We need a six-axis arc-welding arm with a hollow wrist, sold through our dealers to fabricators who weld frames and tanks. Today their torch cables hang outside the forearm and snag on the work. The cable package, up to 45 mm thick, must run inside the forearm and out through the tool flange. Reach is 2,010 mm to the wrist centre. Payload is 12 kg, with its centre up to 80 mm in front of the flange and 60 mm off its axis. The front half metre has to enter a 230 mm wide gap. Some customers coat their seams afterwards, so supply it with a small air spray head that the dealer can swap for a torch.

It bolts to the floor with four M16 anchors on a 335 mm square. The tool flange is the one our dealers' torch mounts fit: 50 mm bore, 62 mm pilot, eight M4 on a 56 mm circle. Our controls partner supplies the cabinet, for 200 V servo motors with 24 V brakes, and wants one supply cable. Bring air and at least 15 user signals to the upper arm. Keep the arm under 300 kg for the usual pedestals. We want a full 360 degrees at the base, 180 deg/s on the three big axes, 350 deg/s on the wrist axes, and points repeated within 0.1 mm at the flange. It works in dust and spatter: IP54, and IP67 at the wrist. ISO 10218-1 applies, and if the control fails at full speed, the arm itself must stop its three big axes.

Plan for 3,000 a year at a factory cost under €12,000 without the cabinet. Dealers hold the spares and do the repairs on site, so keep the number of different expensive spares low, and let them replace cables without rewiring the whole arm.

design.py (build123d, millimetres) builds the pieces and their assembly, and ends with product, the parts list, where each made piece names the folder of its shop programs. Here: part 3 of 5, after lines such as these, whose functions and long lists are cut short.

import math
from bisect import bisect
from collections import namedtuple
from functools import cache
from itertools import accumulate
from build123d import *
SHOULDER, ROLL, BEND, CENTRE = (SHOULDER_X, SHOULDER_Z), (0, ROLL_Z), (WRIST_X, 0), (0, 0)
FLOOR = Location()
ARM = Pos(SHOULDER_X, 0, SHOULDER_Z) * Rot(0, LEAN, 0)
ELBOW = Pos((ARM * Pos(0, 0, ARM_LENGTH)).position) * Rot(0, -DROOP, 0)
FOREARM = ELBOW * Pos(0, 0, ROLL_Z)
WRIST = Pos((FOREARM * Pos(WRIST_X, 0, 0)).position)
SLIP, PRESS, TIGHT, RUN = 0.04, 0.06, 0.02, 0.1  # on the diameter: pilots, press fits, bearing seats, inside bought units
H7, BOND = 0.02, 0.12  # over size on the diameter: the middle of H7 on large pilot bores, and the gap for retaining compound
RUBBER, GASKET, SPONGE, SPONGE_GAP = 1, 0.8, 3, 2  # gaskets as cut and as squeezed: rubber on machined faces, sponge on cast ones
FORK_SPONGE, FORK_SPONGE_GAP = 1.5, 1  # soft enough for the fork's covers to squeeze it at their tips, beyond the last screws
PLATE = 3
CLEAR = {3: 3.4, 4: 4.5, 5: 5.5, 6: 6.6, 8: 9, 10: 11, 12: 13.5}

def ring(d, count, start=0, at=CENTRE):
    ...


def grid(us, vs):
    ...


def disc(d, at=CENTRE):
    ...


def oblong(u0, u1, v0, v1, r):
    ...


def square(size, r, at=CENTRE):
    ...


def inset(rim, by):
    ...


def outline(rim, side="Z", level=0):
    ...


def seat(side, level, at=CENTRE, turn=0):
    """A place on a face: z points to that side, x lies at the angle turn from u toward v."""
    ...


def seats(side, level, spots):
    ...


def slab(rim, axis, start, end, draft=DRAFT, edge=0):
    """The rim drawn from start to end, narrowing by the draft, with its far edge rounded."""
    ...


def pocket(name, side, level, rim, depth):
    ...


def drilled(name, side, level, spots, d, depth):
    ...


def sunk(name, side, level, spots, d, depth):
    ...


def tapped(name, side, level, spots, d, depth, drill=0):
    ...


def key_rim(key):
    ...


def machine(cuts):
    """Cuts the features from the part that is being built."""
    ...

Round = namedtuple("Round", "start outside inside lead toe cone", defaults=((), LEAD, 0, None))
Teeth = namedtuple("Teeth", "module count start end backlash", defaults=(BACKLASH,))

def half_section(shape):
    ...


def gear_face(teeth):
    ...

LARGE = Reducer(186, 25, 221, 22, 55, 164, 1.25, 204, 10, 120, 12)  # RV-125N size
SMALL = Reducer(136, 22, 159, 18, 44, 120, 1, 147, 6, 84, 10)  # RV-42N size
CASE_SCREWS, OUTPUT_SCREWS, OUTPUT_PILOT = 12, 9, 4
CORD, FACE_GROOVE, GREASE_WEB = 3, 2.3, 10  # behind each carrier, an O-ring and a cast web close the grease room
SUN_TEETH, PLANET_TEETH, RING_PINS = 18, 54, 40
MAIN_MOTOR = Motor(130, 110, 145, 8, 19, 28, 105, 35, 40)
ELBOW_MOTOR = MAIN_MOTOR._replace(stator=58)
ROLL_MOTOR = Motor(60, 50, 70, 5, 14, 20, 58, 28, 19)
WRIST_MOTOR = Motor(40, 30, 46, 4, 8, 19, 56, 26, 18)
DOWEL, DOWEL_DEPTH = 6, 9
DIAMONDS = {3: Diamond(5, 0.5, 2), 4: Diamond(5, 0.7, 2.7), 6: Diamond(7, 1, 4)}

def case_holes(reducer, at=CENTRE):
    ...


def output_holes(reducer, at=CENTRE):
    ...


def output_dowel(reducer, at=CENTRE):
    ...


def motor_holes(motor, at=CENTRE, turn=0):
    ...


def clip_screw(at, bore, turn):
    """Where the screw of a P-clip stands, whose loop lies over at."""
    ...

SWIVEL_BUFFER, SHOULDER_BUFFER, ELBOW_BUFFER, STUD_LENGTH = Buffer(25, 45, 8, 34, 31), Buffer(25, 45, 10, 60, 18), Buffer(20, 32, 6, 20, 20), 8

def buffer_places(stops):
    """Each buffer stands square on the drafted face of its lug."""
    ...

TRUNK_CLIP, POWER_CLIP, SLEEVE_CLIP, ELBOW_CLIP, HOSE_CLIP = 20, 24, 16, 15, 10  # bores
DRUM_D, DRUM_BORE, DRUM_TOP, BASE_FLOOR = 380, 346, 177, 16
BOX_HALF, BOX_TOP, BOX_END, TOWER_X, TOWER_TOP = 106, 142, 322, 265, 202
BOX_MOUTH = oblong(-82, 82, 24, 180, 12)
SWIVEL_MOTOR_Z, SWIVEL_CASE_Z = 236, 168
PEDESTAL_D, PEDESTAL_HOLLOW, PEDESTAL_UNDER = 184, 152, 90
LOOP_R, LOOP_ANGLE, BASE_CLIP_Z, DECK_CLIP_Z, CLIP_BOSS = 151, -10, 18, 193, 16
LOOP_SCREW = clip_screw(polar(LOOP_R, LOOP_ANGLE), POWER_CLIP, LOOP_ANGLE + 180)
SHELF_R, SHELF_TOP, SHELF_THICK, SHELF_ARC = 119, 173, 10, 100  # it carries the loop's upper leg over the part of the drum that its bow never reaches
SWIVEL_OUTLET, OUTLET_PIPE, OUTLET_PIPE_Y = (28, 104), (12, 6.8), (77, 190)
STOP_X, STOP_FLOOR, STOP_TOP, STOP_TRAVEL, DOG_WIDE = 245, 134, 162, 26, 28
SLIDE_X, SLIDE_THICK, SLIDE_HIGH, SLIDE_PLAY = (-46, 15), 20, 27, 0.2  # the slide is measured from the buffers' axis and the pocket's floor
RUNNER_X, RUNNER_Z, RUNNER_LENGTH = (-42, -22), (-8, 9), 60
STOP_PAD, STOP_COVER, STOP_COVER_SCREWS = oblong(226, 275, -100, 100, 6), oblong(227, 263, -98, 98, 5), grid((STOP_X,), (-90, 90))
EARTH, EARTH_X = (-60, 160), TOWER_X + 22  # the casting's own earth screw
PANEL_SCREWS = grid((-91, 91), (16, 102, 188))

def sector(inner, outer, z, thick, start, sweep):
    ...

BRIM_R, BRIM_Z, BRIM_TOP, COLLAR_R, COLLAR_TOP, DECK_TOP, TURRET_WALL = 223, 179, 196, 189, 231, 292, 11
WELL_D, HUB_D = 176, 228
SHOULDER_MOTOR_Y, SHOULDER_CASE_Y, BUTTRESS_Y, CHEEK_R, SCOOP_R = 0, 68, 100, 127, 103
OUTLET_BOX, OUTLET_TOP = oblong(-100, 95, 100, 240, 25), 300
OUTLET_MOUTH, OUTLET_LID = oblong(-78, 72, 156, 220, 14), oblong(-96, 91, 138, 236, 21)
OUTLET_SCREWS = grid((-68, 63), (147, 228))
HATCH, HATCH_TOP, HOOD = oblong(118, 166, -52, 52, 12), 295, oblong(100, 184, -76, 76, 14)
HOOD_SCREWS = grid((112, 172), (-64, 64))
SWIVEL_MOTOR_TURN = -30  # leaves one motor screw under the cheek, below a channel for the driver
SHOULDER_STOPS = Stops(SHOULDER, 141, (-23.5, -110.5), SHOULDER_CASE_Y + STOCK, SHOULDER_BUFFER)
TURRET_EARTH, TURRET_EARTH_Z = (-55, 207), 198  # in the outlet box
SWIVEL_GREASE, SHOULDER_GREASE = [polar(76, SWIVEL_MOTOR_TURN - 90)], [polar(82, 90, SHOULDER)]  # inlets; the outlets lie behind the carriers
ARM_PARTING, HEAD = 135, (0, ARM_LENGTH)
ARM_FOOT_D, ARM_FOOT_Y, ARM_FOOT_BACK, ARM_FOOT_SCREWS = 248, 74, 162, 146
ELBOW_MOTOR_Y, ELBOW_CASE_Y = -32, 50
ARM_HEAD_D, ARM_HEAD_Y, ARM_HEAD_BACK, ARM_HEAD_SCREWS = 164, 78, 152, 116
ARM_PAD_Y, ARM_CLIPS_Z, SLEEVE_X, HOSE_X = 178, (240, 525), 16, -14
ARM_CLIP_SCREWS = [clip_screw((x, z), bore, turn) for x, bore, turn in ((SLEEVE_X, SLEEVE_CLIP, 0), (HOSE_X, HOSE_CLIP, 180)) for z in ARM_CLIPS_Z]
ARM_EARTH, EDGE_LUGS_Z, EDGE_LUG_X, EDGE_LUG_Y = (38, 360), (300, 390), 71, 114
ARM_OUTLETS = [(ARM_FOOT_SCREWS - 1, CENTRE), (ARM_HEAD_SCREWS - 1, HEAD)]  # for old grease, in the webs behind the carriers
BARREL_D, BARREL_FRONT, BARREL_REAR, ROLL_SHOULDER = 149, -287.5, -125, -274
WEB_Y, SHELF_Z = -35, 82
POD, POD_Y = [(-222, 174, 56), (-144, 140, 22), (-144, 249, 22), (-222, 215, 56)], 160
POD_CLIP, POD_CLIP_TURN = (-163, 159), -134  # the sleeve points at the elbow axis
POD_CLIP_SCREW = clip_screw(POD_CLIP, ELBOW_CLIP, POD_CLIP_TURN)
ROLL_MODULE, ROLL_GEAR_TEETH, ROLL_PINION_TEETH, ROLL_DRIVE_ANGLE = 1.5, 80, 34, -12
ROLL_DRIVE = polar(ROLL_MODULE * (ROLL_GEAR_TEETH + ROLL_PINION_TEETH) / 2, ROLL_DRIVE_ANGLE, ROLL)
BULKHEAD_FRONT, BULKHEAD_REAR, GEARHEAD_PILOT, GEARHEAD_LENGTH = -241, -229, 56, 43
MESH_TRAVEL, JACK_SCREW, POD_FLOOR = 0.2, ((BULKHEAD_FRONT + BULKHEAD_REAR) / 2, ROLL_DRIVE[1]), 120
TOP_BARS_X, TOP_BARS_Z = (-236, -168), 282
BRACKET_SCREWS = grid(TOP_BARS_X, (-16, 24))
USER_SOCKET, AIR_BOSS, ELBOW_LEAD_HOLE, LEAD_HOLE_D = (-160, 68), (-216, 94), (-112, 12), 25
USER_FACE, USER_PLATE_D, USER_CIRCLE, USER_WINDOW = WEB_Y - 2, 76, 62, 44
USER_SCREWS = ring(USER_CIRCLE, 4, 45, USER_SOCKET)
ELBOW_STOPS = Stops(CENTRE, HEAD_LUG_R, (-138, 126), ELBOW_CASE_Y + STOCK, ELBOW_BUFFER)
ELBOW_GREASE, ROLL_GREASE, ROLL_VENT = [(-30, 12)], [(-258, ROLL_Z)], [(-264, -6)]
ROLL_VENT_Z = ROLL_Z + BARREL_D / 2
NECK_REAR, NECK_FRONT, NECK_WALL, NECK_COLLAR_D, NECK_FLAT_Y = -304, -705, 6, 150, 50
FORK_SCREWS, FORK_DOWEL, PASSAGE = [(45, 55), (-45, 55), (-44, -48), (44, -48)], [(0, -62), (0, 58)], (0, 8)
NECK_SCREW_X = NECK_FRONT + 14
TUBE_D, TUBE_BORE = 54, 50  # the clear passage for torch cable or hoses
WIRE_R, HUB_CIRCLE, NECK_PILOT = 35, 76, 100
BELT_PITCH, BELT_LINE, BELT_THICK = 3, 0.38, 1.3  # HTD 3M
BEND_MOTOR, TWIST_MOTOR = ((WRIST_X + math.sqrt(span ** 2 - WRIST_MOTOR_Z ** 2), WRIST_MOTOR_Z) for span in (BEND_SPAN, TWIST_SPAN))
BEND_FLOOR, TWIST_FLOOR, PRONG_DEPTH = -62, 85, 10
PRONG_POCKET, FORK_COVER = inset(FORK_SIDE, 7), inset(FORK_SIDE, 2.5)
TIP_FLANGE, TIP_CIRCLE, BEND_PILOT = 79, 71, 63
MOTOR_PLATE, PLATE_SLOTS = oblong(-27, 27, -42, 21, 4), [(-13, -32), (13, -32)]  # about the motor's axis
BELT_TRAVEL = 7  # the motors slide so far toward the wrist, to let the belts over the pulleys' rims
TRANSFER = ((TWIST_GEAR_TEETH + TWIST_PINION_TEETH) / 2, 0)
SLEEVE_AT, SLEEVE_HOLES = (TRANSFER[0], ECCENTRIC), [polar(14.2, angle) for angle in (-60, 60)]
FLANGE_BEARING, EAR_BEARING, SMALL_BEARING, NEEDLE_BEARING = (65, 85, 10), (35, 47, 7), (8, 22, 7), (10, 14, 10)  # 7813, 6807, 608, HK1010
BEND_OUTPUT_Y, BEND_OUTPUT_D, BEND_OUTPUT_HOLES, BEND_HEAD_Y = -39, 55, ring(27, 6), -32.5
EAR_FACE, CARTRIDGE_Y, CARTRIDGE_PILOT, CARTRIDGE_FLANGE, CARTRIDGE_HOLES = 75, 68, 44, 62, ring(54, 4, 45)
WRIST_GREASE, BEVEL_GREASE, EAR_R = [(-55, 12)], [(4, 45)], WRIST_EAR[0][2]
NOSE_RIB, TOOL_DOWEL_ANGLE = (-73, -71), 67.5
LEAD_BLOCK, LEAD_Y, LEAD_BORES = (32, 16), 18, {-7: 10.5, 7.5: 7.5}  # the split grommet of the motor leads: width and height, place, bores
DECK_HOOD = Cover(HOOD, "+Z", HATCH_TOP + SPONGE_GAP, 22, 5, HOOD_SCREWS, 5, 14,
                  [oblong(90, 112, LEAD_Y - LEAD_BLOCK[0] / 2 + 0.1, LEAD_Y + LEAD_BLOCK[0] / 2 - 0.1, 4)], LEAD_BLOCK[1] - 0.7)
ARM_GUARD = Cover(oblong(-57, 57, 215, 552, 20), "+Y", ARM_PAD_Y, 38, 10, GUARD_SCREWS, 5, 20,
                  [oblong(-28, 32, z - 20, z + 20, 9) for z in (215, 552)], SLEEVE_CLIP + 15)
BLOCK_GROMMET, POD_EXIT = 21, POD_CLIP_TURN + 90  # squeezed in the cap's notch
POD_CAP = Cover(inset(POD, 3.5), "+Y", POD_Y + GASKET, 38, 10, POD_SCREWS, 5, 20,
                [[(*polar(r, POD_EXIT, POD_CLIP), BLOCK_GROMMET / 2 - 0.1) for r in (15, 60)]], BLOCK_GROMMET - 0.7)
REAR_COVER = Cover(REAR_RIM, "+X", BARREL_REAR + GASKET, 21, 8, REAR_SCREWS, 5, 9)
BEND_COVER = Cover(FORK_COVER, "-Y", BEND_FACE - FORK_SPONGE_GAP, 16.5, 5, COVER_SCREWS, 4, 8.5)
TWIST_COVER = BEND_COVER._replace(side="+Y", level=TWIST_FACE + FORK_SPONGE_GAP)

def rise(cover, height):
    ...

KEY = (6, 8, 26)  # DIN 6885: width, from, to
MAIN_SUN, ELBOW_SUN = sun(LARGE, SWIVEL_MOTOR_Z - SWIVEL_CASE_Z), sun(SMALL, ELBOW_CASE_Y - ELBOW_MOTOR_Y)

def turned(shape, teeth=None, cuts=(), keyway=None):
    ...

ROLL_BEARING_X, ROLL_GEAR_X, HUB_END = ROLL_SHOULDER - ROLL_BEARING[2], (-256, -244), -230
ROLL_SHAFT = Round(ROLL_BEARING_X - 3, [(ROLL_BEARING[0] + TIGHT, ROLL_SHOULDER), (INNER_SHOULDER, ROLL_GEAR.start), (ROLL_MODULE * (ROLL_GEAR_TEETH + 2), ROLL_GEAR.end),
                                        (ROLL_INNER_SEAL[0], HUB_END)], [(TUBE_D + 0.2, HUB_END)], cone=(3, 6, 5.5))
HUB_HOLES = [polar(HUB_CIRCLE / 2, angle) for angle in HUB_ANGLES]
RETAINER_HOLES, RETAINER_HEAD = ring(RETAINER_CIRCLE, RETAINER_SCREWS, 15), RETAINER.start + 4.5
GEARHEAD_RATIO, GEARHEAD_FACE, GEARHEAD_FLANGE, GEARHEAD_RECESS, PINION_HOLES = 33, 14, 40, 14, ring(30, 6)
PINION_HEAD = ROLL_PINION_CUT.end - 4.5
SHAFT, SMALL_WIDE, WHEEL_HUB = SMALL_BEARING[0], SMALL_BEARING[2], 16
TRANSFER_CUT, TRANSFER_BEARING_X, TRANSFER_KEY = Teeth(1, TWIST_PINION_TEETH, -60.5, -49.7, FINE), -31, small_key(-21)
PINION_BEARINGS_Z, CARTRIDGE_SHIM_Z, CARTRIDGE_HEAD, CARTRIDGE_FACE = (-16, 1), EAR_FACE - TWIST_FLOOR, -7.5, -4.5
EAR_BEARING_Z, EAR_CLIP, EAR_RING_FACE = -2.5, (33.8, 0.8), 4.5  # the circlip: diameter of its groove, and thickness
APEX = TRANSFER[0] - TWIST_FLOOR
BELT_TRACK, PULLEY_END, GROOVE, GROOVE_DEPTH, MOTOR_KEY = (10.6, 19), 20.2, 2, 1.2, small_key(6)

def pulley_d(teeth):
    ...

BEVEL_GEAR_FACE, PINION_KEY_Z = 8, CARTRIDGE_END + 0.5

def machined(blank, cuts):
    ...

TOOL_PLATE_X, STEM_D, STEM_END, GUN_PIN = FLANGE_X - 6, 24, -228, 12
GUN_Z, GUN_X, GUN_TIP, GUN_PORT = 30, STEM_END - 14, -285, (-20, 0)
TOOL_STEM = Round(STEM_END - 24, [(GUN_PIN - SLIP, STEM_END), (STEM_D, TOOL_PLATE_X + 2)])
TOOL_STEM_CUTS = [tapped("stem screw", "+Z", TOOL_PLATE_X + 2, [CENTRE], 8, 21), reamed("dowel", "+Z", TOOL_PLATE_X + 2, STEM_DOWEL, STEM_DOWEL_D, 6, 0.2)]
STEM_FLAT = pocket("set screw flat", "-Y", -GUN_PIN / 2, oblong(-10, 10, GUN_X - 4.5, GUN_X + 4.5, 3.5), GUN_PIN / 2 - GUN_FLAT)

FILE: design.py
def make_tool_stem():
    return turned(TOOL_STEM, cuts=[*TOOL_STEM_CUTS, STEM_FLAT])


# ================================================================ plates, gaskets and the board
# Each lies on z = 0, with (x, y) as (u, v) of the face that it covers.
PANEL, PANEL_X = oblong(-100, 100, 6, 197, 8), BOX_END + GASKET
MAIN_SOCKET, PANEL_USER, PANEL_AIR, PANEL_EARTH = (-52, 98), (2, 150), (54, 122), (-52, 168)
SOCKET_SCREWS = [(MAIN_SOCKET[0] + u, MAIN_SOCKET[1] + v) for u, v in grid((-16, 16), (-51.5, 51.5))]  # size 16B housing
BOARD_SIZE, BOARD_AT, BOARD_THICK, STANDOFF = (92, 72), (30, 68), 1.6, 8
BOARD_HOLES = grid((-41, 41), (-31, 31))
BOARD_SCREWS = [(BOARD_AT[0] + u, BOARD_AT[1] + v) for u, v in BOARD_HOLES]
BATTERY_AT = (50, 163)
BATTERY_SCREW = clip_screw(BATTERY_AT, TRUNK_CLIP, -90)
USER_HOLE, AIR_HOLE, SLEEVE_HOLE = 20, 16, 32
LID_SLEEVE, LID_AIR = (-16, 193), (-62, 186)
BRACKET_X, BRACKET_Y, BRACKET_TOP, BRACKET_THICK, BRACKET_CORNER = (-246, -140), (-46, 36), 372, 3, 5
REGULATOR_SCREWS = grid((-212, -176), (340,))


def plate(rim, thickness, holes=(), windows=()):
    with BuildPart() as part:
        with BuildSketch():
            add(Face(outline(rim)))
            for window in windows:
                add(Face(outline(window)), mode=Mode.SUBTRACT)
            for d, spots in holes:
                with Locations(*spots):
                    Circle(d / 2, mode=Mode.SUBTRACT)
        extrude(amount=thickness)
    return part.part


def connector_plate_blank():
    y, z = MAIN_SOCKET
    holes = [(CLEAR[5], [*PANEL_SCREWS, BATTERY_SCREW, PANEL_EARTH]), (CLEAR[4], SOCKET_SCREWS), (USER_HOLE + 0.3, [PANEL_USER]), (AIR_HOLE + 0.3, [PANEL_AIR])]
    return plate(PANEL, PLATE, holes, [oblong(y - 17.5, y + 17.5, z - 41, z + 41, 3)])


def make_connector_plate():
    return machined(connector_plate_blank(), PANEL_JIG)


PANEL_JIG = [drilled("standoffs", "+Z", PLATE, BOARD_SCREWS, 4.2, 5)]


def make_panel_gasket():
    return plate(PANEL, RUBBER, [(CLEAR[5], PANEL_SCREWS)], [BOX_MOUTH])


def make_outlet_lid():
    return plate(OUTLET_LID, PLATE, [(CLEAR[5], OUTLET_SCREWS), (SLEEVE_HOLE + 0.3, [LID_SLEEVE]), (AIR_HOLE + 0.3, [LID_AIR])])


def make_lid_gasket():
    return plate(OUTLET_LID, SPONGE, [(CLEAR[5], OUTLET_SCREWS)], [OUTLET_MOUTH])


def make_hood_gasket():
    return plate(HOOD, SPONGE, [(CLEAR[5], HOOD_SCREWS)], [HATCH])


def make_socket_plate():
    return plate(disc(USER_PLATE_D), PLATE, [(CLEAR[4], ring(USER_CIRCLE, 4, 45)), (USER_HOLE + 0.3, [CENTRE])])


def make_socket_gasket():
    return plate(disc(USER_PLATE_D), RUBBER, [(CLEAR[4], ring(USER_CIRCLE, 4, 45)), (USER_WINDOW, [CENTRE])])


def make_motor_plate():
    slots = [[(u - BELT_TRAVEL, v, CLEAR[4] / 2), (u + BELT_TRAVEL, v, CLEAR[4] / 2)] for u, v in PLATE_SLOTS]
    return plate(MOTOR_PLATE, PLATE, [(WRIST_MOTOR.pilot + 0.2, [CENTRE]), (CLEAR[4], motor_holes(WRIST_MOTOR))], slots)


SLIDE_BLOCK = [(SLIDE_X[0], -RUNNER_LENGTH / 2, RUNNER_Z[0]), (SLIDE_X[1], RUNNER_LENGTH / 2, SLIDE_HIGH)]
RUNNER_SIDES, SLIDE_STUD = [(-64, RUNNER_X[0] + SLIDE_PLAY / 2), (RUNNER_X[1] - SLIDE_PLAY / 2, 24)], (0, 14)
SLIDE_FLANKS = [(-41, -SLIDE_THICK / 2), (SLIDE_THICK / 2, 41)]
SLIDE_CUTS = [
    *(pocket("runner sides", "-Z", RUNNER_Z[0], oblong(*x, -42, 42, 10.5), -RUNNER_Z[0]) for x in RUNNER_SIDES),
    *(pocket("runner ends", "-Z", 0, oblong(*x, *y, 8.5), RUNNER_Z[1] + 1) for x, y in grid(RUNNER_SIDES, SLIDE_FLANKS)),
    *(pocket("striking faces", "+Z", SLIDE_HIGH, oblong(-58, 27, *y, 10.5), SLIDE_HIGH - RUNNER_Z[1]) for y in SLIDE_FLANKS),
]
SLIDE_JIG = [tapped("buffer studs", "+Y", SLIDE_THICK / 2, [SLIDE_STUD], SWIVEL_BUFFER.stud, SLIDE_THICK + 3)]


def make_stop_slide():
    low, high = map(Vector, SLIDE_BLOCK)
    with BuildPart() as slide:
        with Locations(low):
            Box(*(high - low), align=Align.MIN)
        machine(SLIDE_CUTS + SLIDE_JIG)
    return slide.part


def make_stop_cover():
    return plate(STOP_COVER, PLATE, [(CLEAR[5], STOP_COVER_SCREWS)])


PIPE_LENGTH = OUTLET_PIPE_Y[1] - OUTLET_PIPE_Y[0]
PIPE_JIG = [tapped("plug", "+Z", PIPE_LENGTH, [CENTRE], 8, 12)]


def make_grease_pipe():
    with BuildPart() as pipe:
        add(plate(disc(OUTLET_PIPE[0]), PIPE_LENGTH, [(OUTLET_PIPE[1], [CENTRE])]))
        machine(PIPE_JIG)
    return pipe.part


# The harness loop glides on four greased liners. The drum's stands up inside the turret, and so closes the slit between the two
LINER, LINER_Z, LINER_SEAM = 1, (BASE_FLOOR + 8, BRIM_Z + 7), 0.4  # the seam in degrees
LINER_WINDOWS = [(-30, 30, STOP_FLOOR - 6), (-1, SHELF_ARC + 1, SHELF_TOP + 0.5)]  # for the tunnel and the shelf: from and to in degrees, top
FLOOR_SLIT = 2  # in degrees; it lies under the shelf, where the loop never comes
ROOF_LINER = (150, 180, 46)  # start and sweep in degrees, width


def make_floor_liner():
    with BuildPart() as liner:
        add(plate(disc(DRUM_BORE - 14), LINER, [(PEDESTAL_D + 42, [CENTRE]), (CLIP_BOSS + 4, [LOOP_SCREW])]))
        add(sector(PEDESTAL_D / 2, DRUM_BORE / 2, 0, LINER, SHELF_ARC / 2, FLOOR_SLIT), mode=Mode.SUBTRACT)
    return liner.part


def make_roof_liner():
    return sector(HUB_D / 2 + 6, HUB_D / 2 + 6 + ROOF_LINER[2], 0, LINER, *ROOF_LINER[:2])


def make_shelf_liner():
    return sector(SHELF_R + 3, DRUM_BORE / 2 - 2 * LINER, 0, LINER, 1, SHELF_ARC - 2)


def make_drum_liner():
    r, (low, high) = DRUM_BORE / 2, LINER_Z
    with BuildPart() as liner:
        add(sector(r - LINER, r, low, high - low, LINER_SEAM / 2 - 180, 360 - LINER_SEAM))
        add([sector(r - 2 * LINER, r + LINER, 0, top, start, end - start) for start, end, top in LINER_WINDOWS], mode=Mode.SUBTRACT)
    return liner.part


GASKET_EYE = 11


def cover_gasket(cover, window, thick=RUBBER):
    with BuildPart() as gasket:
        with BuildSketch():
            add(Face(outline(cover.rim), [outline(window)]))
            with Locations(*cover.screws):
                Circle(GASKET_EYE / 2)
                Circle(CLEAR[cover.screw] / 2, mode=Mode.SUBTRACT)
        extrude(amount=thick)
    return gasket.part


def make_fork_gasket():
    return cover_gasket(BEND_COVER, PRONG_POCKET, FORK_SPONGE)


def make_pod_gasket():
    return cover_gasket(POD_CAP, inset(POD_CAP.rim, 12))


def make_rear_gasket():
    return cover_gasket(REAR_COVER, inset(REAR_COVER.rim, 7.5))


def make_valve_bracket():
    (x0, x1), (y0, y1), t = BRACKET_X, BRACKET_Y, BRACKET_THICK
    with BuildPart() as bracket:
        with BuildSketch(Plane.YZ.offset(x0)) as side:
            Polygon((y0, TOP_BARS_Z), (y1, TOP_BARS_Z), (y1, TOP_BARS_Z + t), (y0 + t, TOP_BARS_Z + t), (y0 + t, BRACKET_TOP), (y0, BRACKET_TOP), align=None)
            for corner, radius in (((y0, TOP_BARS_Z), 2 * t), ((y0 + t, TOP_BARS_Z + t), t)):
                fillet(side.vertices().sort_by_distance(corner)[0], radius)
        extrude(amount=x1 - x0)
        fillet(bracket.edges().filter_by(Axis.Y).group_by(Axis.Z)[-1] + bracket.edges().filter_by(Axis.Z).group_by(Axis.Y)[-1], BRACKET_CORNER)
        machine([sunk("foot", "+Z", TOP_BARS_Z + t, BRACKET_SCREWS, CLEAR[6], 3), sunk("leg", "-Y", y0, REGULATOR_SCREWS, CLEAR[5], 3)])
    return bracket.part


def make_junction_board():
    return plate(oblong(-BOARD_SIZE[0] / 2, BOARD_SIZE[0] / 2, -BOARD_SIZE[1] / 2, BOARD_SIZE[1] / 2, 3), BOARD_THICK, [(3.2, BOARD_HOLES)])


# ================================================================ bought reducers
def rod(d, start, end, at=CENTRE, axis="Z", edge=0):
    return slab(disc(d, at), axis, start, end, 0, edge)


def planet_spots(reducer):
    return ring(reducer.module * (SUN_TEETH + PLANET_TEETH), 3)


def make_reducer_case(r):
    """The ring of pins, with the outer races of the main bearings."""
    outside = [(r.spigot - H7, -8), (r.spigot - 4.8, -4), (r.spigot - H7, 0), (r.flange, r.thick), (r.spigot - 1, r.face - OUTPUT_PILOT - 1)]
    inside = [(r.module * (SUN_TEETH + 2 * PLANET_TEETH + 2) + 2, 11.5 - r.depth), (r.carrier + RUN, 2), (r.carrier + 8, r.thick), (r.carrier + RUN, outside[-1][1])]
    return turned(Round(-r.depth, outside, inside), cuts=[sunk("screws", "+Z", r.thick, case_holes(r), CLEAR[r.case_screw], r.thick + 1)])


def make_reducer_carrier(r):
    """The output carrier, with the two cycloidal discs between its flanges."""
    shape = Round(12 - r.depth, [(r.carrier - SLIP, 2 + RUN), (r.carrier + 7, r.thick - RUN), (r.carrier - H7, r.face)], [(30, r.face)])
    return turned(shape, cuts=[sunk("cranks", "-Z", shape.start, planet_spots(r), 20 + RUN, 22), sunk("dowel", "+Z", r.face, output_dowel(r), DOWEL, DOWEL_DEPTH),
                               sunk("screws", "+Z", r.face, output_holes(r), r.output_screw, 2 * r.output_screw + 2)])


def make_reducer_crank(r):
    with BuildPart() as crank:
        extrude(gear_face(Teeth(r.module, PLANET_TEETH, 1 - r.depth, 0)), 10, dir=(0, 0, 1))
        add(rod(20, -r.depth, 34 - RUN - r.depth))
    return crank.part


def key_block(radius, key):
    return slab(key_rim(key), "X", radius - 0.6 * key[0], radius + 0.4 * key[0], 0)


def flat(radius, start, end):
    return slab(oblong(radius, radius + 9, -9, 9, 1), "Z", start, end, 0)


def make_gearhead_case():
    with BuildPart() as case:
        add(slab(square(ROLL_MOTOR.flange, 5), "Z", -GEARHEAD_LENGTH, 0, 0))
        add(rod(GEARHEAD_PILOT - SLIP, 0, 11, edge=0.5))
        add([rod(44, -GEARHEAD_LENGTH, 7), rod(GEARHEAD_FLANGE, 0, 12), rod(ROLL_MOTOR.pilot, -GEARHEAD_LENGTH, 3.5 - GEARHEAD_LENGTH)], mode=Mode.SUBTRACT)
        machine([sunk("screws", "+Z", 0, motor_holes(ROLL_MOTOR), CLEAR[5], GEARHEAD_LENGTH + 1)])
    return case.part

def make_gearhead_output():
    shape = Round(-30, [(44 - RUN, 7 - RUN), (GEARHEAD_FLANGE - RUN, GEARHEAD_FACE)], [(40, -16), (0, GEARHEAD_FACE - 5), (GEARHEAD_RECESS, GEARHEAD_FACE)], 0.3)
    return turned(shape, cuts=[sunk("screws", "+Z", GEARHEAD_FACE, PINION_HOLES, 4, 8)])


def make_gearhead_input():
    with BuildPart() as sun_shaft:
        revolve(half_section(Round(4 - GEARHEAD_LENGTH, [(24, -29), (40 - RUN, -16.2)], [(ROLL_MOTOR.shaft, -16.2)], 0.3)), Axis.Z)
        add(flat(ROLL_MOTOR.shaft / 2 - 0.47, 7 - GEARHEAD_LENGTH, -18) & rod(20, -40, 0))
    return sun_shaft.part


BEND_RATIO, BEND_THREAD = 80, 9


def make_bend_reducer_case():
    shape = Round(-18, [(BEND_PILOT - SLIP, 0), (TIP_FLANGE, 4)], [(BEND_OUTPUT_D + RUN, -14), (58, -6), (BEND_OUTPUT_D + RUN, 4)], 0.3)
    return turned(shape, cuts=[sunk("screws", "+Z", 4, ring(TIP_CIRCLE, 8, 22.5), CLEAR[3], 5)])


def make_bend_reducer_output():
    d = BEND_OUTPUT_D - SLIP
    shape = Round(BEND_FLOOR - BEND_OUTPUT_Y, [(d, -14 + RUN), (57.5, -6 - RUN), (d, 3)], [(0, -13), (43, -2), (20, 3)], 0.3)
    return turned(shape, cuts=[sunk("screws", "-Z", shape.start, BEND_OUTPUT_HOLES, 5, BEND_THREAD)])


def make_bend_reducer_input():
    with BuildPart() as generator:
        revolve(half_section(Round(-13 + RUN, [(43 - RUN, -2 - RUN), (20 - RUN, 4), (SHAFT - 0.02, 19)], [(0, 11), (3, 19)], 0.3)), Axis.Z)
        add(key_block(SHAFT / 2, MOTOR_KEY))
    return generator.part


# ================================================================ bought servo motors
# The shaft points to +z from the flange at z = 0; the sockets of the large ones face +x.
POWER_SOCKET, SIGNAL_SOCKET = (66, -17), (50, -18)


def flange_thick(m):
    return 14 if m.flange > 100 else 7


def make_motor(m):
    size, large = m.flange, m.flange > 100
    with BuildPart() as motor:
        add(slab(square(size, size / 7), "Z", 0, -flange_thick(m), 0))
        with BuildSketch(Plane.XY.offset(-flange_thick(m))) as frame:
            Rectangle(size - 2 - 6 * large, size - 2 - 6 * large)
            chamfer(frame.vertices(), size * 0.27)
            if large:
                with PolarLocations(size / 2 - 4, 4), GridLocations(1, 10, 1, 4):
                    Rectangle(5, 4, mode=Mode.SUBTRACT)
        extrude(amount=flange_thick(m) - m.stator)
        add(rod(m.pilot - SLIP, 0, 5 if large else 2.5, edge=0.5))
        add([rod(size / 2, -8, 8 - m.stator), rod(m.shaft + 4, 6, -m.stator)], mode=Mode.SUBTRACT)
        machine([sunk("screws", "+Z", 0, motor_holes(m), m.screw if m is WRIST_MOTOR else CLEAR[m.screw], flange_thick(m))])
    return motor.part


def make_rotor(m):
    journal, large = m.shaft + 4 - RUN, m.flange > 100
    outside = [(journal, 8 + RUN - m.stator), (m.flange / 2 - 1, -8 - RUN), (journal, 6 if large else 4), (m.shaft - 0.02, m.reach)]
    with BuildPart() as rotor:
        revolve(half_section(Round(-m.stator - m.brake - 8, outside, () if m is ROLL_MOTOR else [(0, 11), (6 if large else 3, m.reach)], 0.3)), Axis.Z)
        if m is ROLL_MOTOR:
            add(flat(m.shaft / 2 - 0.5, 5, m.reach + 1), mode=Mode.SUBTRACT)
        else:
            add(key_block(m.shaft / 2, KEY if large else MOTOR_KEY))
    return rotor.part


def make_brake(m):
    with BuildPart() as brake:
        if m.flange > 100:
            with BuildSketch():
                Circle(60)
                with PolarLocations(60, 27, 30, 312):
                    Rectangle(8, 4, mode=Mode.SUBTRACT)
            extrude(amount=-m.brake)
            add(slab(square(32, 4, (0, POWER_SOCKET[1])), "X", 50, POWER_SOCKET[0], 0))
            add(rod(23, POWER_SOCKET[0], POWER_SOCKET[0] + 6, (0, POWER_SOCKET[1]), "X"))
        else:
            add(rod(m.flange - 2, 0, -m.brake))
        add(rod(m.shaft + 4, 0, -m.brake), mode=Mode.SUBTRACT)
    return brake.part


def make_encoder(m):
    with BuildPart() as encoder:
        if m.flange > 100:
            add(rod(108, 0, -6, edge=2))
            add(slab(disc(88), "Z", -5, -m.encoder, 5, 8))
            add(slab(square(20, 3, (0, SIGNAL_SOCKET[1])), "X", 35, SIGNAL_SOCKET[0], 0))
            add(rod(12, SIGNAL_SOCKET[0], SIGNAL_SOCKET[0] + 6, (0, SIGNAL_SOCKET[1]), "X"))
            add([rod(7, -5, -10, at, edge=1) for at in ring(97, 4, 45)])
            add(slab(oblong(-9, 9, -18, 18, 2), "Z", 0.5 - m.encoder, -m.encoder, 0), mode=Mode.SUBTRACT)
        else:
            add(rod(m.flange - 2, 0, -m.encoder, edge=2))
        add(rod(m.shaft + 4, 0, -9), mode=Mode.SUBTRACT)
    return encoder.part


POWER_PLUG, SIGNAL_PLUG = (28, 18, 36, 23), (17, 13, 26, 12)  # diameter, height and length of the outlet, coupling thread


def make_angled_plug(d, height, length, thread):
    with BuildPart() as plug:
        add(rod(d, 0, height + d / 2, edge=3))
        add(rod(0.7 * d, 0, length, (0, height), "X", 1.5))
        add(rod(thread, 0, 7), mode=Mode.SUBTRACT)
    return plug.part


# ================================================================ other bought parts
NUTS, RING_LUG, LOCK_WASHER = {4: (7, 3.2, 5), 5: (8, 4.7, 6.2)}, 1, 0.6
STUD_FACE = LOCK_WASHER + NUTS[5][1]  # the earth lug lies on the nut that locks its stud


def make_nut(d, insert):
    flats, body, high = NUTS[d]
    with BuildPart() as nut:
        with BuildSketch():
            RegularPolygon(flats / 2, 6, major_radius=False)
        extrude(amount=body)
        if insert:
            add(rod(flats - 0.5, body, high, edge=0.5))
        add(rod(d, 0, high), mode=Mode.SUBTRACT)
    return nut.part


def make_diamond_pin(d, length):
    """The round shank is pressed in; the head slides in its hole, and is relieved along x."""
    head, land, waist = DIAMONDS[d]
    corners = [(-land / 2, -d / 2), (land / 2, -d / 2), (waist / 2, 0)]
    with BuildPart() as pin:
        revolve(half_section(Round(0, [(d - TIGHT, head), (d + TIGHT / 2, length)], (), d / 10)), Axis.Z)
        with BuildSketch():
            Circle(d)
            Polygon(*corners, *((-x, -y) for x, y in corners), align=None, mode=Mode.SUBTRACT)
        extrude(amount=head, mode=Mode.SUBTRACT)
    return pin.part


def make_screw(spec):
    standard, size = spec.rsplit(" ", 1)
    if standard in ("ISO4032", "ISO10511"):
        return make_nut(int(size[1:]), standard == "ISO10511")
    d, length = (int(n) for n in size.lstrip("M").split("x"))
    if standard == "ISO2338":
        return turned(Round(0, [(d, length)], (), d / 10))
    if standard == "ground diamond dowel pin":
        return make_diamond_pin(d, length)
    head, high, key = {"ISO4026": (0, 0, d / 2), "ISO7380": (1.9 * d, 0.55 * d, 0.6 * d),
                       "ISO4762": ({3: 5.5, 4: 7, 5: 8.5, 6: 10, 8: 13, 10: 16, 12: 18}[d], d, 0.8 * d)}[standard]
    with BuildPart() as screw:
        revolve(half_section(Round(-length, [(d, 0)], (), 0.12 * d)), Axis.Z)
        if head:
            add([rod(d, -1, 0), rod(head, 0, high, edge=0.8 * high if standard == "ISO7380" else 0.1 * d)])
        with BuildSketch(Plane.XY.offset(high)):
            RegularPolygon(key / 2, 6, major_radius=False)
        extrude(amount=-0.4 * d, mode=Mode.SUBTRACT)
    return screw.part


def make_circlip():
    """A light-duty ring of one turn, open toward +x."""
    groove, thick = EAR_CLIP
    with BuildPart() as clip:
        with BuildSketch():
            Circle(groove / 2 + 2.3)
            Circle(groove / 2, mode=Mode.SUBTRACT)
            Rectangle(groove, 3, align=(Align.MIN, Align.CENTER), mode=Mode.SUBTRACT)
        extrude(amount=thick)
    return clip.part


def make_sealing_cap(d, width):
    """A rubber-covered steel cup, with its closed face at z = 0."""
    return turned(Round(-width, [(d + 0.2, 0)], [(d - 3, -1.5), (0, 0)], 0.3))


def make_ring(bore, outside, width):
    return turned(Round(0, [(outside, width)], [(bore, width)], 0.2))


def make_race(size, outer):
    """One ring of a rolling bearing; the inner one carries the rolling elements as a band."""
    bore, outside, width = size
    low, high, a, b = bore + 0.33 * (outside - bore), bore + 0.7 * (outside - bore), 0.3 * width, 0.7 * width
    if outer:
        return turned(Round(0, [(outside, width)], [(high, a), (high + 0.8, b), (high, width)], 0.2))
    return turned(Round(0, [(low, a + 0.03), (high + 0.74, b - 0.03), (low, width)], [(bore, width)], 0.2))


def make_lip_seal(bore, outside, width):
    r, lip = outside / 2, bore / 2 - 0.15
    with BuildPart() as seal:
        with BuildSketch(Plane.XZ):
            Polygon((lip + 0.8, 0), (r, 0), (r, width), (r - 1.2, width), (r - 1.2, 1.3), (lip + 1.9, 1.3), (lip + 1.5, width - 0.5), (lip + 0.5, width - 0.5), (lip, width - 1.3), align=None)
        revolve(axis=Axis.Z)
    return seal.part


def make_o_ring(mean):
    with BuildPart() as o_ring:
        Torus(mean / 2, CORD / 2)
    return o_ring.part


def make_belt(motor, motor_teeth, tip_teeth, floor, width):
    wheels = [(*BEND, pulley_d(tip_teeth) / 2), (*motor, pulley_d(motor_teeth) / 2)]
    middle = floor + math.copysign(sum(BELT_TRACK) / 2, floor)
    with BuildPart() as belt:
        add(slab(inset(wheels, -BELT_THICK), "Y", middle - width / 2, middle + width / 2, 0))
        add(slab(wheels, "Y", middle - width, middle + width, 0), mode=Mode.SUBTRACT)
    return belt.part


CLIP_BAND, CLIP_TAB = 1.5, 2


def make_clip(bore):
    """A lined P-clip with its screw at the origin and its loop toward -x."""
    loop = (-bore / 2 - 9, bore / 2 + CLIP_BAND)
    with BuildPart() as clip:
        with BuildSketch(Plane.XZ):
            with Locations(loop):
                Circle(bore / 2 + CLIP_BAND - 0.1)
            Polygon((loop[0], 0), (7, 0), (7, CLIP_TAB), (loop[0], CLIP_TAB), align=None)
            with Locations(loop):
                Circle(bore / 2, mode=Mode.SUBTRACT)
        extrude(amount=6, both=True)
        add(rod(CLEAR[5], 0, CLIP_TAB), mode=Mode.SUBTRACT)
    return clip.part


TUBE_CLAMPS_X = (-218, -686)


def make_tube_clamp():
    with BuildPart() as clamp:
        with BuildSketch():
            add(Face(outline([(*CENTRE, TUBE_D / 2 + 2), (WIRE_R, 0, 6.5)])))
            Circle(TUBE_D / 2, mode=Mode.SUBTRACT)
            with Locations((WIRE_R, 0)):
                Circle(4.5, mode=Mode.SUBTRACT)
        extrude(amount=4, both=True)
    return clamp.part


def make_lock_nut(hole, z=-4):
    with BuildPart() as nut:
        with BuildSketch(Plane.XY.offset(z)):
            RegularPolygon(hole / 2 + 3, 6, major_radius=False)
            Circle(hole / 2, mode=Mode.SUBTRACT)
        extrude(amount=4)
    return nut.part


def make_bulkhead(hole, body, reach, inner, bore):
    """A fitting through a plate that lies on z = 0."""
    with BuildPart() as fitting:
        add([rod(hole, -inner, PLATE), rod(body, PLATE, PLATE + reach, edge=1.5), make_lock_nut(hole, PLATE)])
        if bore:
            add(rod(bore, -inner, PLATE + reach), mode=Mode.SUBTRACT)
    return fitting.part


AIR_FITTING, USER_FITTING, SLEEVE_FITTING = (AIR_HOLE, 18, 18, 16, 6), (USER_HOLE, 25, 22, 10, 0), (SLEEVE_HOLE, 36, 32, 8, SLEEVE_CLIP)
GROMMET_BORE, SOCKET_HIGH, HOOD_HIGH = 7.5, 29, 92


def make_grommet():
    return turned(Round(-TURRET_WALL, [(LEAD_HOLE_D + 0.2, 0), (LEAD_HOLE_D + 6, 3)], [(GROMMET_BORE, 3)]))


def make_block_grommet():
    with BuildPart() as block:
        add(slab(square(BLOCK_GROMMET, 0.5, (0, BLOCK_GROMMET / 2)), "X", 34, 48, 0))
        add([slab(oblong(-6, 6, 15, BLOCK_GROMMET + 3, 1), "X", x, x + 2.5, 0) for x in (36, 45.2)])  # lips on both sides of the wall
        add(rod(ELBOW_CLIP, 30, 50, (0, BLOCK_GROMMET / 2), "X"), mode=Mode.SUBTRACT)
    return block.part


def make_lead_grommet():
    """It lies in the hood's front wall, whose foot stands at x = 0."""
    wide, high = LEAD_BLOCK
    with BuildPart() as block:
        add(slab(oblong(-wide / 2, wide / 2, 0, high, 0.5), "X", -2, 8, 0))
        add([slab(oblong(-12, 12, high - 2, high + 1.2, 1), "X", x, x + 2, 0) for x in (-1.4, 5.2)])  # lips on both sides of the wall
        add([rod(d, -5, 10, (y, high / 2), "X") for y, d in LEAD_BORES.items()], mode=Mode.SUBTRACT)
    return block.part


def make_end_bushing(bore):
    """It slips over the guide tube's end, which lies at z = 0, and gives the hoses a round lip."""
    with BuildPart() as bushing:
        add(rod(TUBE_D + 5, -7, 3, edge=1.5))
        add(rod(bore, -8, 4), mode=Mode.SUBTRACT)
        fillet(bushing.edges().group_by(Axis.Z)[-1].sort_by(SortBy.LENGTH)[0], 2.5)
        add(rod(TUBE_D - 1.6, -8, 0), mode=Mode.SUBTRACT)
    return bushing.part


def make_buffer(buffer):
    return turned(Round(-STUD_LENGTH, [(buffer.stud, 0), (buffer.d, buffer.length - 3), (buffer.d - 8, buffer.length)]))


def make_main_socket():
    with BuildPart() as socket:
        add(slab(oblong(-21.5, 21.5, -56.5, 56.5, 4), "Z", 0, 4, 0))
        add(slab(oblong(-21, 21, -46, 46, 5), "Z", 4, SOCKET_HIGH, 0))
        add(slab(oblong(-17, 17, -40, 40, 3), "Z", -8, 0, 0))
        add(slab(oblong(-17, 17, -40, 40, 3), "Z", SOCKET_HIGH - 10, SOCKET_HIGH, 0), mode=Mode.SUBTRACT)
        for x in (-24, 21):  # locking levers
            add([slab([(y, 16, 7), (y, 38, 4)], "X", x, x + 3, 0) for y in (-28, 28)])
        add([rod(4.4, -25, 25, (y, SOCKET_HIGH + 8), "X") for y in (-28, 28)], mode=Mode.SUBTRACT)
        machine([sunk("screws", "+Z", 4, grid((-16, 16), (-51.5, 51.5)), CLEAR[4], 4)])
    return socket.part


def make_main_plug():
    with BuildPart() as plug:
        add(slab(oblong(-21, 21, -46, 46, 9), "Z", 0, HOOD_HIGH - 26, 1, 6))
        add(slab(oblong(-17, 17, -40, 40, 3), "Z", -9, 0, 0))
        add([rod(4, -21.7, 21.7, (y, 8), "X") for y in (-28, 28)])
        add([rod(36, HOOD_HIGH - 27, HOOD_HIGH - 16), rod(32, HOOD_HIGH - 16, HOOD_HIGH, edge=4)])
    return plug.part


REGULATOR_X, REGULATOR_IN, REGULATOR_OUT = -142, (-8, 322), (-28, 346)


def make_regulator():
    y = BRACKET_Y[0] + BRACKET_THICK
    with BuildPart() as valve:
        add(slab(oblong(-226, -160, 306, 360, 5), "Y", y, y + 48, 0, 3))
        add(rod(32, 360, 392, (-194, y + 24), edge=4))
        add([rod(16, -160, REGULATOR_X, at, "X", 1.5) for at in (REGULATOR_IN, REGULATOR_OUT)])
        machine([sunk("screws", "-Y", y, REGULATOR_SCREWS, 5, 11)])
    return valve.part


def make_spray_head():
    with BuildPart() as gun:
        add(slab(oblong(STEM_END - 28, STEM_END, -26, 14, 3), "Z", -12, GUN_Z - 6, 0))
        add(slab(oblong(-20, 20, GUN_Z - 17, GUN_Z + 17, 9), "X", -254, -214, 0, 2))
        add([rod(36, -254, GUN_TIP + 5, (0, GUN_Z), "X", 7), rod(12, -270, GUN_TIP, (0, GUN_Z), "X", 2)])
        add([rod(14, -214, -200, (0, GUN_Z), "X"), rod(22, -204, -186, (0, GUN_Z), "X", 2), rod(10, GUN_Z, GUN_Z + 27, (GUN_X, 0), edge=2)])
        add([rod(GUN_PIN, STEM_END, STEM_END - 25, axis="X"), rod(5, -13, 0, (GUN_X, 0))], mode=Mode.SUBTRACT)
    return gun.part


# ================================================================ places
def heading(place, way=(0, 0, 1)):
    return (place * Pos(*way)).position - place.position


def point(place, x=0, y=0, z=0):
    return (place * Pos(x, y, z)).position


# A main axis: the reducer's case and the motor sit on one link, its carrier on the other.
MainAxis = namedtuple("MainAxis", "name size reducer motor sun case_body case_link carrier_body carrier_link case carrier flange shaft")


def main_axis(name, size, reducer, motor, gear, case_side, carrier_side, span, turn=0):
    case, carrier = case_side[2], carrier_side[2]
    return MainAxis(name, size, reducer, motor, gear, *case_side[:2], *carrier_side[:2], case, carrier, case * Pos(0, 0, -span) * Rot(0, 0, turn), carrier * Pos(0, 0, -span))


SWIVEL_AXIS = main_axis("Swivel", "Main", LARGE, MAIN_MOTOR, MAIN_SUN[1], ("turret", "Turret-1", seat("-Z", SWIVEL_CASE_Z)),
                        ("base", "Base-1", seat("-Z", SWIVEL_CASE_Z)), SWIVEL_MOTOR_Z - SWIVEL_CASE_Z, -SWIVEL_MOTOR_TURN)
SHOULDER_AXIS = main_axis("Shoulder", "Main", LARGE, MAIN_MOTOR, MAIN_SUN[1], ("turret", "Turret-1", seat("+Y", SHOULDER_CASE_Y, SHOULDER)),
                          ("lower arm", "Lower arm-1", ARM * seat("+Y", SHOULDER_CASE_Y)), SHOULDER_CASE_Y - SHOULDER_MOTOR_Y)
ELBOW_AXIS = main_axis("Elbow", "Elbow", SMALL, ELBOW_MOTOR, ELBOW_SUN[1], ("elbow housing", "Elbow housing-1", ELBOW * seat("+Y", ELBOW_CASE_Y)),
                       ("lower arm", "Lower arm-1", ARM * seat("+Y", ELBOW_CASE_Y, HEAD)), ELBOW_CASE_Y - ELBOW_MOTOR_Y, 180)
LARGE_AXES = (SWIVEL_AXIS, SHOULDER_AXIS)
MAIN_AXES = (*LARGE_AXES, ELBOW_AXIS)


def brake_place(flange, motor):
    return flange * Pos(0, 0, -motor.stator)


def encoder_place(flange, motor):
    return flange * Pos(0, 0, -motor.stator - motor.brake)


def crank_places(axis):
    return [axis.carrier * Pos(x, y) * Rot(0, 0, 180 / PLANET_TEETH) for x, y in planet_spots(axis.reducer)]


POWER_PLUGS = [brake_place(a.flange, a.motor) * seat("+X", POWER_SOCKET[0], (0, POWER_SOCKET[1]), turn) for a, turn in zip(MAIN_AXES, (-90, 0, 90))]
SIGNAL_PLUGS = [encoder_place(a.flange, a.motor) * seat("+X", SIGNAL_SOCKET[0], (0, SIGNAL_SOCKET[1]), turn) for a, turn in zip(MAIN_AXES, (-90, 0, 0))]
ROLL_LINE, TWIST_LINE, TRANSFER_LINE = FOREARM * seat("+X", 0, turn=90), WRIST * seat("+X", 0), WRIST * seat("+X", 0, TRANSFER)
GEARHEAD = ELBOW * seat("-X", BULKHEAD_REAR, ROLL_DRIVE)
GEARHEAD_OUTPUT = ELBOW * seat("-X", BULKHEAD_REAR, ROLL_DRIVE, ROLL_DRIVE_ANGLE + (180 + ROLL_DRIVE_ANGLE * ROLL_GEAR_TEETH) / ROLL_PINION_TEETH)
ROLL_FLANGE = GEARHEAD * Pos(0, 0, -GEARHEAD_LENGTH)
BEND_TIP, TWIST_TIP = FOREARM * seat("-Y", BEND_FLOOR, BEND), FOREARM * seat("+Y", TWIST_FLOOR, BEND)
BEND_FLANGE, TWIST_FLANGE = FOREARM * seat("-Y", BEND_FLOOR, BEND_MOTOR), FOREARM * seat("+Y", TWIST_FLOOR, TWIST_MOTOR, 180)
WRIST_FLANGES = (BEND_FLANGE, TWIST_FLANGE)
BEND_OUTPUT = WRIST * seat("-Y", BEND_FLOOR)
BEVEL_LINE, SLEEVE_PLACE = WRIST * seat("+Y", TWIST_FLOOR), WRIST * seat("+X", 0, SLEEVE_AT)
BEVEL_GEAR_PLACE, BEVEL_PINION_PLACE = WRIST * seat("-X", 0, TRANSFER), BEVEL_LINE * Pos(0, 0, APEX)
FLANGE_BEARINGS = [TWIST_LINE * Pos(0, 0, z) for z in (NOSE_RIB[0] - FLANGE_BEARING[2], NOSE_RIB[1])]
SMALL_BEARINGS = [TRANSFER_LINE * Pos(0, 0, TRANSFER_BEARING_X), *(TWIST_TIP * Pos(0, 0, z) for z in PINION_BEARINGS_Z)]
WHEEL_ENDS = [*((body, place * Pos(0, 0, PULLEY_END)) for body, place in (("bend rotor", BEND_FLANGE), ("bend input", BEND_TIP), ("twist rotor", TWIST_FLANGE), ("bevel shaft", BEVEL_LINE))),
              ("transfer shaft", TRANSFER_LINE * Pos(0, 0, -BEVEL_GEAR_FACE))]
STOP_PLACE = seat("+Z", STOP_FLOOR, (STOP_X, 0))
SWIVEL_BUFFERS = [STOP_PLACE * seat(side, way * SLIDE_THICK / 2, SLIDE_STUD) for side, way in (("-Y", -1), ("+Y", 1))]
SHOULDER_BUFFERS, ELBOW_BUFFERS = buffer_places(SHOULDER_STOPS), [ELBOW * place for place in buffer_places(ELBOW_STOPS)]
LID_Z = OUTLET_TOP + SPONGE_GAP
PANEL_PLACE, LID_PLACE = seat("+X", PANEL_X), seat("+Z", LID_Z)
EARTH_WASHERS = [seat("+X", EARTH_X + RING_LUG, EARTH), seat("-X", PANEL_X, PANEL_EARTH), ARM * seat("+Y", ARM_PAD_Y + RING_LUG, ARM_EARTH),
                 seat("+Z", TURRET_EARTH_Z + RING_LUG, TURRET_EARTH)]  # these spots are left bare of paint
SOCKET_PLACE = seat("+X", PANEL_X + PLATE, MAIN_SOCKET)
USER_PLACES = [seat("+X", PANEL_X, PANEL_USER), ELBOW * seat("-Y", USER_FACE - GASKET, USER_SOCKET)]
AIR_PLACES = [seat("+X", PANEL_X, PANEL_AIR), seat("+Z", LID_Z, LID_AIR)]
ELBOW_GROMMET, LEAD_GROMMET = ELBOW * seat("-Y", WEB_Y, ELBOW_LEAD_HOLE), seat("+Z", DECK_HOOD.level, (HOOD[0][0] - HOOD[0][2], LEAD_Y))
POWER_CLIPS = [seat("+Z", z, LOOP_SCREW, LOOP_ANGLE + 180) for z in (BASE_CLIP_Z, DECK_CLIP_Z)]
BATTERY_CLIP = seat("-X", PANEL_X, BATTERY_SCREW, -90)
SLEEVE_CLIPS = [ARM * seat("+Y", ARM_PAD_Y, at) for at in ARM_CLIP_SCREWS[:2]]
POD_CLIP_PLACE = ELBOW * seat("+Y", POD_Y, POD_CLIP_SCREW, POD_CLIP_TURN)
HOSE_CLIPS = [ARM * seat("+Y", ARM_PAD_Y, at, 180) for at in ARM_CLIP_SCREWS[2:]]


def loop_place(clip, bore):
    return clip * seat("+Y", 0, (-bore / 2 - 9, bore / 2 + CLIP_BAND))


# ---------------------------------------------------------------- screws (class 12.9), nuts and pins: size, and the body and place of each
def row(body, frame, side, level, spots):
    return [(body, frame * place) for place in seats(side, level, spots)]


def on(body, place, level, spots=(CENTRE,)):
    return row(body, place, "+Z", level, spots)


def cover_row(body, frame, cover):
    return row(body, frame, cover.side, rise(cover, cover.head), cover.screws)


FIXINGS = {
    **{f"{a.name} case screw": (f"ISO4762 {size}", on(a.case_body, a.case, a.reducer.thick, case_holes(a.reducer))) for a, size in zip(MAIN_AXES, ("M10x40", "M10x40", "M6x30"))},
    **{f"{a.name} motor screw": ("ISO4762 M8x30", row(a.case_body, a.flange, "-Z", -flange_thick(a.motor), motor_holes(a.motor))) for a in MAIN_AXES},
    **{f"{a.name} gear screw": (f"ISO4762 M6x{size}", on(f"{a.name.lower()} rotor", a.shaft, a.sun.end)) for a, size in zip(MAIN_AXES, (40, 40, 55))},
    **{f"{a.name} dowel": ("ground diamond dowel pin 6x16", on(a.carrier_body, a.carrier, a.reducer.face - DIAMONDS[DOWEL].head, output_dowel(a.reducer))) for a in MAIN_AXES},
    "Swivel output screw": ("ISO4762 M12x45", row("base", FLOOR, "-Z", PEDESTAL_UNDER, output_holes(LARGE))),
    "Shoulder output screw": ("ISO4762 M12x45", row("lower arm", ARM, "+Y", ARM_FOOT_SCREWS, output_holes(LARGE))),
    "Elbow output screw": ("ISO4762 M10x40", row("lower arm", ARM, "+Y", ARM_HEAD_SCREWS, output_holes(SMALL, HEAD))),
    "Swivel grease plug": ("ISO4026 M8x8", row("turret", FLOOR, "+Z", SWIVEL_MOTOR_Z, SWIVEL_GREASE)),
    "Swivel outlet plug": ("ISO4026 M8x8", row("base", FLOOR, "+Y", OUTLET_PIPE_Y[1], [SWIVEL_OUTLET])),
    "Stop cover screw": ("ISO4762 M5x12", row("base", FLOOR, "+Z", STOP_TOP + PLATE, STOP_COVER_SCREWS)),
    "Arm outlet plug": ("ISO4026 M8x8", [s for y, at in ARM_OUTLETS for s in row("lower arm", ARM, "+Y", y, [at])]),
    "Bevel grease plug": ("ISO4026 M6x6", row("wrist", WRIST, "+Z", EAR_R - 1, BEVEL_GREASE)),
    "Bevel vent plug": ("ISO4026 M6x6", row("wrist", WRIST, "-Z", 1 - EAR_R, BEVEL_GREASE)),
    "Jack screw": ("ISO4026 M5x8", row("elbow housing", ELBOW, "+Y", ROLL_DRIVE[0] + (GEARHEAD_PILOT - SLIP) / 2 + 8, [JACK_SCREW])),
    "Shoulder grease plug": ("ISO4026 M8x8", row("turret", FLOOR, "-Y", SHOULDER_MOTOR_Y, SHOULDER_GREASE)),
    "Elbow grease plug": ("ISO4026 M8x8", row("elbow housing", ELBOW, "+Z", SHELF_Z - 1, ELBOW_GREASE)),
    "Roll grease plug": ("ISO4026 M8x8", row("elbow housing", ELBOW, "-Y", 1 - BARREL_D / 2, ROLL_GREASE)),
    "Wrist grease plug": ("ISO4026 M6x6", row("wrist", WRIST, "+Z", 59.5, WRIST_GREASE)),
    "Roll vent plug": ("ISO4026 M8x8", row("elbow housing", ELBOW, "+Z", ROLL_VENT_Z - 1, ROLL_VENT)),
    "Wrist vent plug": ("ISO4026 M6x6", row("wrist", WRIST, "-Z", -59.5, WRIST_GREASE)),
    "Panel screw": ("ISO4762 M5x14", on("base", PANEL_PLACE, PLATE, PANEL_SCREWS)),
    "Socket screw": ("ISO4762 M4x14", on("base", PANEL_PLACE, PLATE + 4, SOCKET_SCREWS)),
    "Socket nut": ("ISO10511 M4", row("base", FLOOR, "-X", PANEL_X, SOCKET_SCREWS)),
    "Board screw": ("ISO4762 M3x6", row("base", FLOOR, "-X", PANEL_X - STANDOFF + PLATE - BOARD_THICK, BOARD_SCREWS)),
    "Earth screw": ("ISO4762 M5x10", on("base", EARTH_WASHERS[0], LOCK_WASHER)),
    "Plate earth screw": ("ISO4762 M5x18", on("base", PANEL_PLACE, PLATE, [PANEL_EARTH])),
    "Earth stud nut": ("ISO4032 M5", on("base", EARTH_WASHERS[1], LOCK_WASHER)),
    "Earth nut": ("ISO10511 M5", on("base", EARTH_WASHERS[1], STUD_FACE + RING_LUG)),
    "Battery screw": ("ISO4762 M5x14", on("base", PANEL_PLACE, PLATE, [BATTERY_SCREW])),
    "Battery nut": ("ISO10511 M5", on("base", BATTERY_CLIP, CLIP_TAB)),
    "Base clip screw": ("ISO4762 M5x12", on("base", POWER_CLIPS[0], CLIP_TAB)),
    "Deck clip screw": ("ISO4762 M5x12", on("turret", POWER_CLIPS[1], CLIP_TAB)),
    "Arm earth screw": ("ISO4762 M5x10", on("lower arm", EARTH_WASHERS[2], LOCK_WASHER)),
    "Turret earth screw": ("ISO4762 M5x10", on("turret", EARTH_WASHERS[3], LOCK_WASHER)),
    "Arm clip screw": ("ISO4762 M5x10", [s for clip in SLEEVE_CLIPS + HOSE_CLIPS for s in on("lower arm", clip, CLIP_TAB)]),
    "Pod clip screw": ("ISO4762 M5x14", on("elbow housing", POD_CLIP_PLACE, CLIP_TAB)),
    "Lid screw": ("ISO4762 M5x12", on("turret", LID_PLACE, PLATE, OUTLET_SCREWS)),
    "Hood screw": ("ISO4762 M5x25", cover_row("turret", FLOOR, DECK_HOOD)),
    "Guard screw": ("ISO4762 M5x30", cover_row("lower arm", ARM, ARM_GUARD)),
    "Pod screw": ("ISO4762 M5x30", cover_row("elbow housing", ELBOW, POD_CAP)),
    "Rear cover screw": ("ISO4762 M5x20", cover_row("elbow housing", ELBOW, REAR_COVER)),
    "Bend cover screw": ("ISO4762 M4x16", cover_row("forearm", FOREARM, BEND_COVER)),
    "Twist cover screw": ("ISO4762 M4x16", cover_row("forearm", FOREARM, TWIST_COVER)),
    "Socket plate screw": ("ISO4762 M4x12", row("elbow housing", ELBOW, "-Y", USER_FACE - GASKET - PLATE, USER_SCREWS)),
    "Bracket screw": ("ISO4762 M6x12", row("elbow housing", ELBOW, "+Z", TOP_BARS_Z + BRACKET_THICK, BRACKET_SCREWS)),
    "Regulator screw": ("ISO4762 M5x12", row("elbow housing", ELBOW, "-Y", BRACKET_Y[0], REGULATOR_SCREWS)),
    "Retainer screw": ("ISO4762 M4x20", row("elbow housing", ROLL_LINE, "-Z", RETAINER_HEAD, RETAINER_HOLES)),
    "Roll motor screw": ("ISO4762 M5x60", row("elbow housing", ROLL_FLANGE, "-Z", -flange_thick(ROLL_MOTOR), motor_holes(ROLL_MOTOR))),
    "Pinion screw": ("ISO4762 M4x16", on("roll pinion", GEARHEAD_OUTPUT, PINION_HEAD, PINION_HOLES)),

    "Hub screw": ("ISO4762 M6x90", on("forearm", ROLL_LINE, HUB_END, HUB_HOLES)),
    "Hub dowel": ("ISO2338 6x30", row("forearm", ROLL_LINE, "-Z", ROLL_SHAFT.start + DOWEL_DEPTH, [(-HUB_CIRCLE / 2, 0)])),
    "Fork screw": ("ISO4762 M8x30", row("forearm", FOREARM, "+X", NECK_SCREW_X, FORK_SCREWS)),
    "Fork dowel": ("ISO2338 6x16", row("forearm", FOREARM, "-X", NECK_FRONT + DOWEL_DEPTH, FORK_DOWEL[:1])),
    "Fork diamond pin": ("ground diamond dowel pin 6x16", [("forearm", FOREARM * seat("+X", NECK_FRONT - DIAMONDS[DOWEL].head, FORK_DOWEL[1], 90))]),
    "Bend motor screw": ("ISO4762 M4x10", on("forearm", BEND_FLANGE, PLATE, motor_holes(WRIST_MOTOR))),
    "Twist motor screw": ("ISO4762 M4x10", on("forearm", TWIST_FLANGE, PLATE, motor_holes(WRIST_MOTOR))),
    "Bend plate screw": ("ISO4762 M4x10", on("forearm", BEND_FLANGE, PLATE, PLATE_SLOTS)),
    "Twist plate screw": ("ISO4762 M4x10", on("forearm", TWIST_FLANGE, PLATE, PLATE_SLOTS)),
    "Bend case screw": ("ISO4762 M3x10", on("forearm", BEND_TIP, 4, ring(TIP_CIRCLE, 8, 22.5))),
    "Bend output screw": ("ISO4762 M5x14", row("wrist", WRIST, "+Y", BEND_HEAD_Y, BEND_OUTPUT_HOLES)),
    "Cartridge screw": ("ISO4762 M3x10", on("wrist", BEVEL_LINE, CARTRIDGE_HEAD, CARTRIDGE_HOLES)),
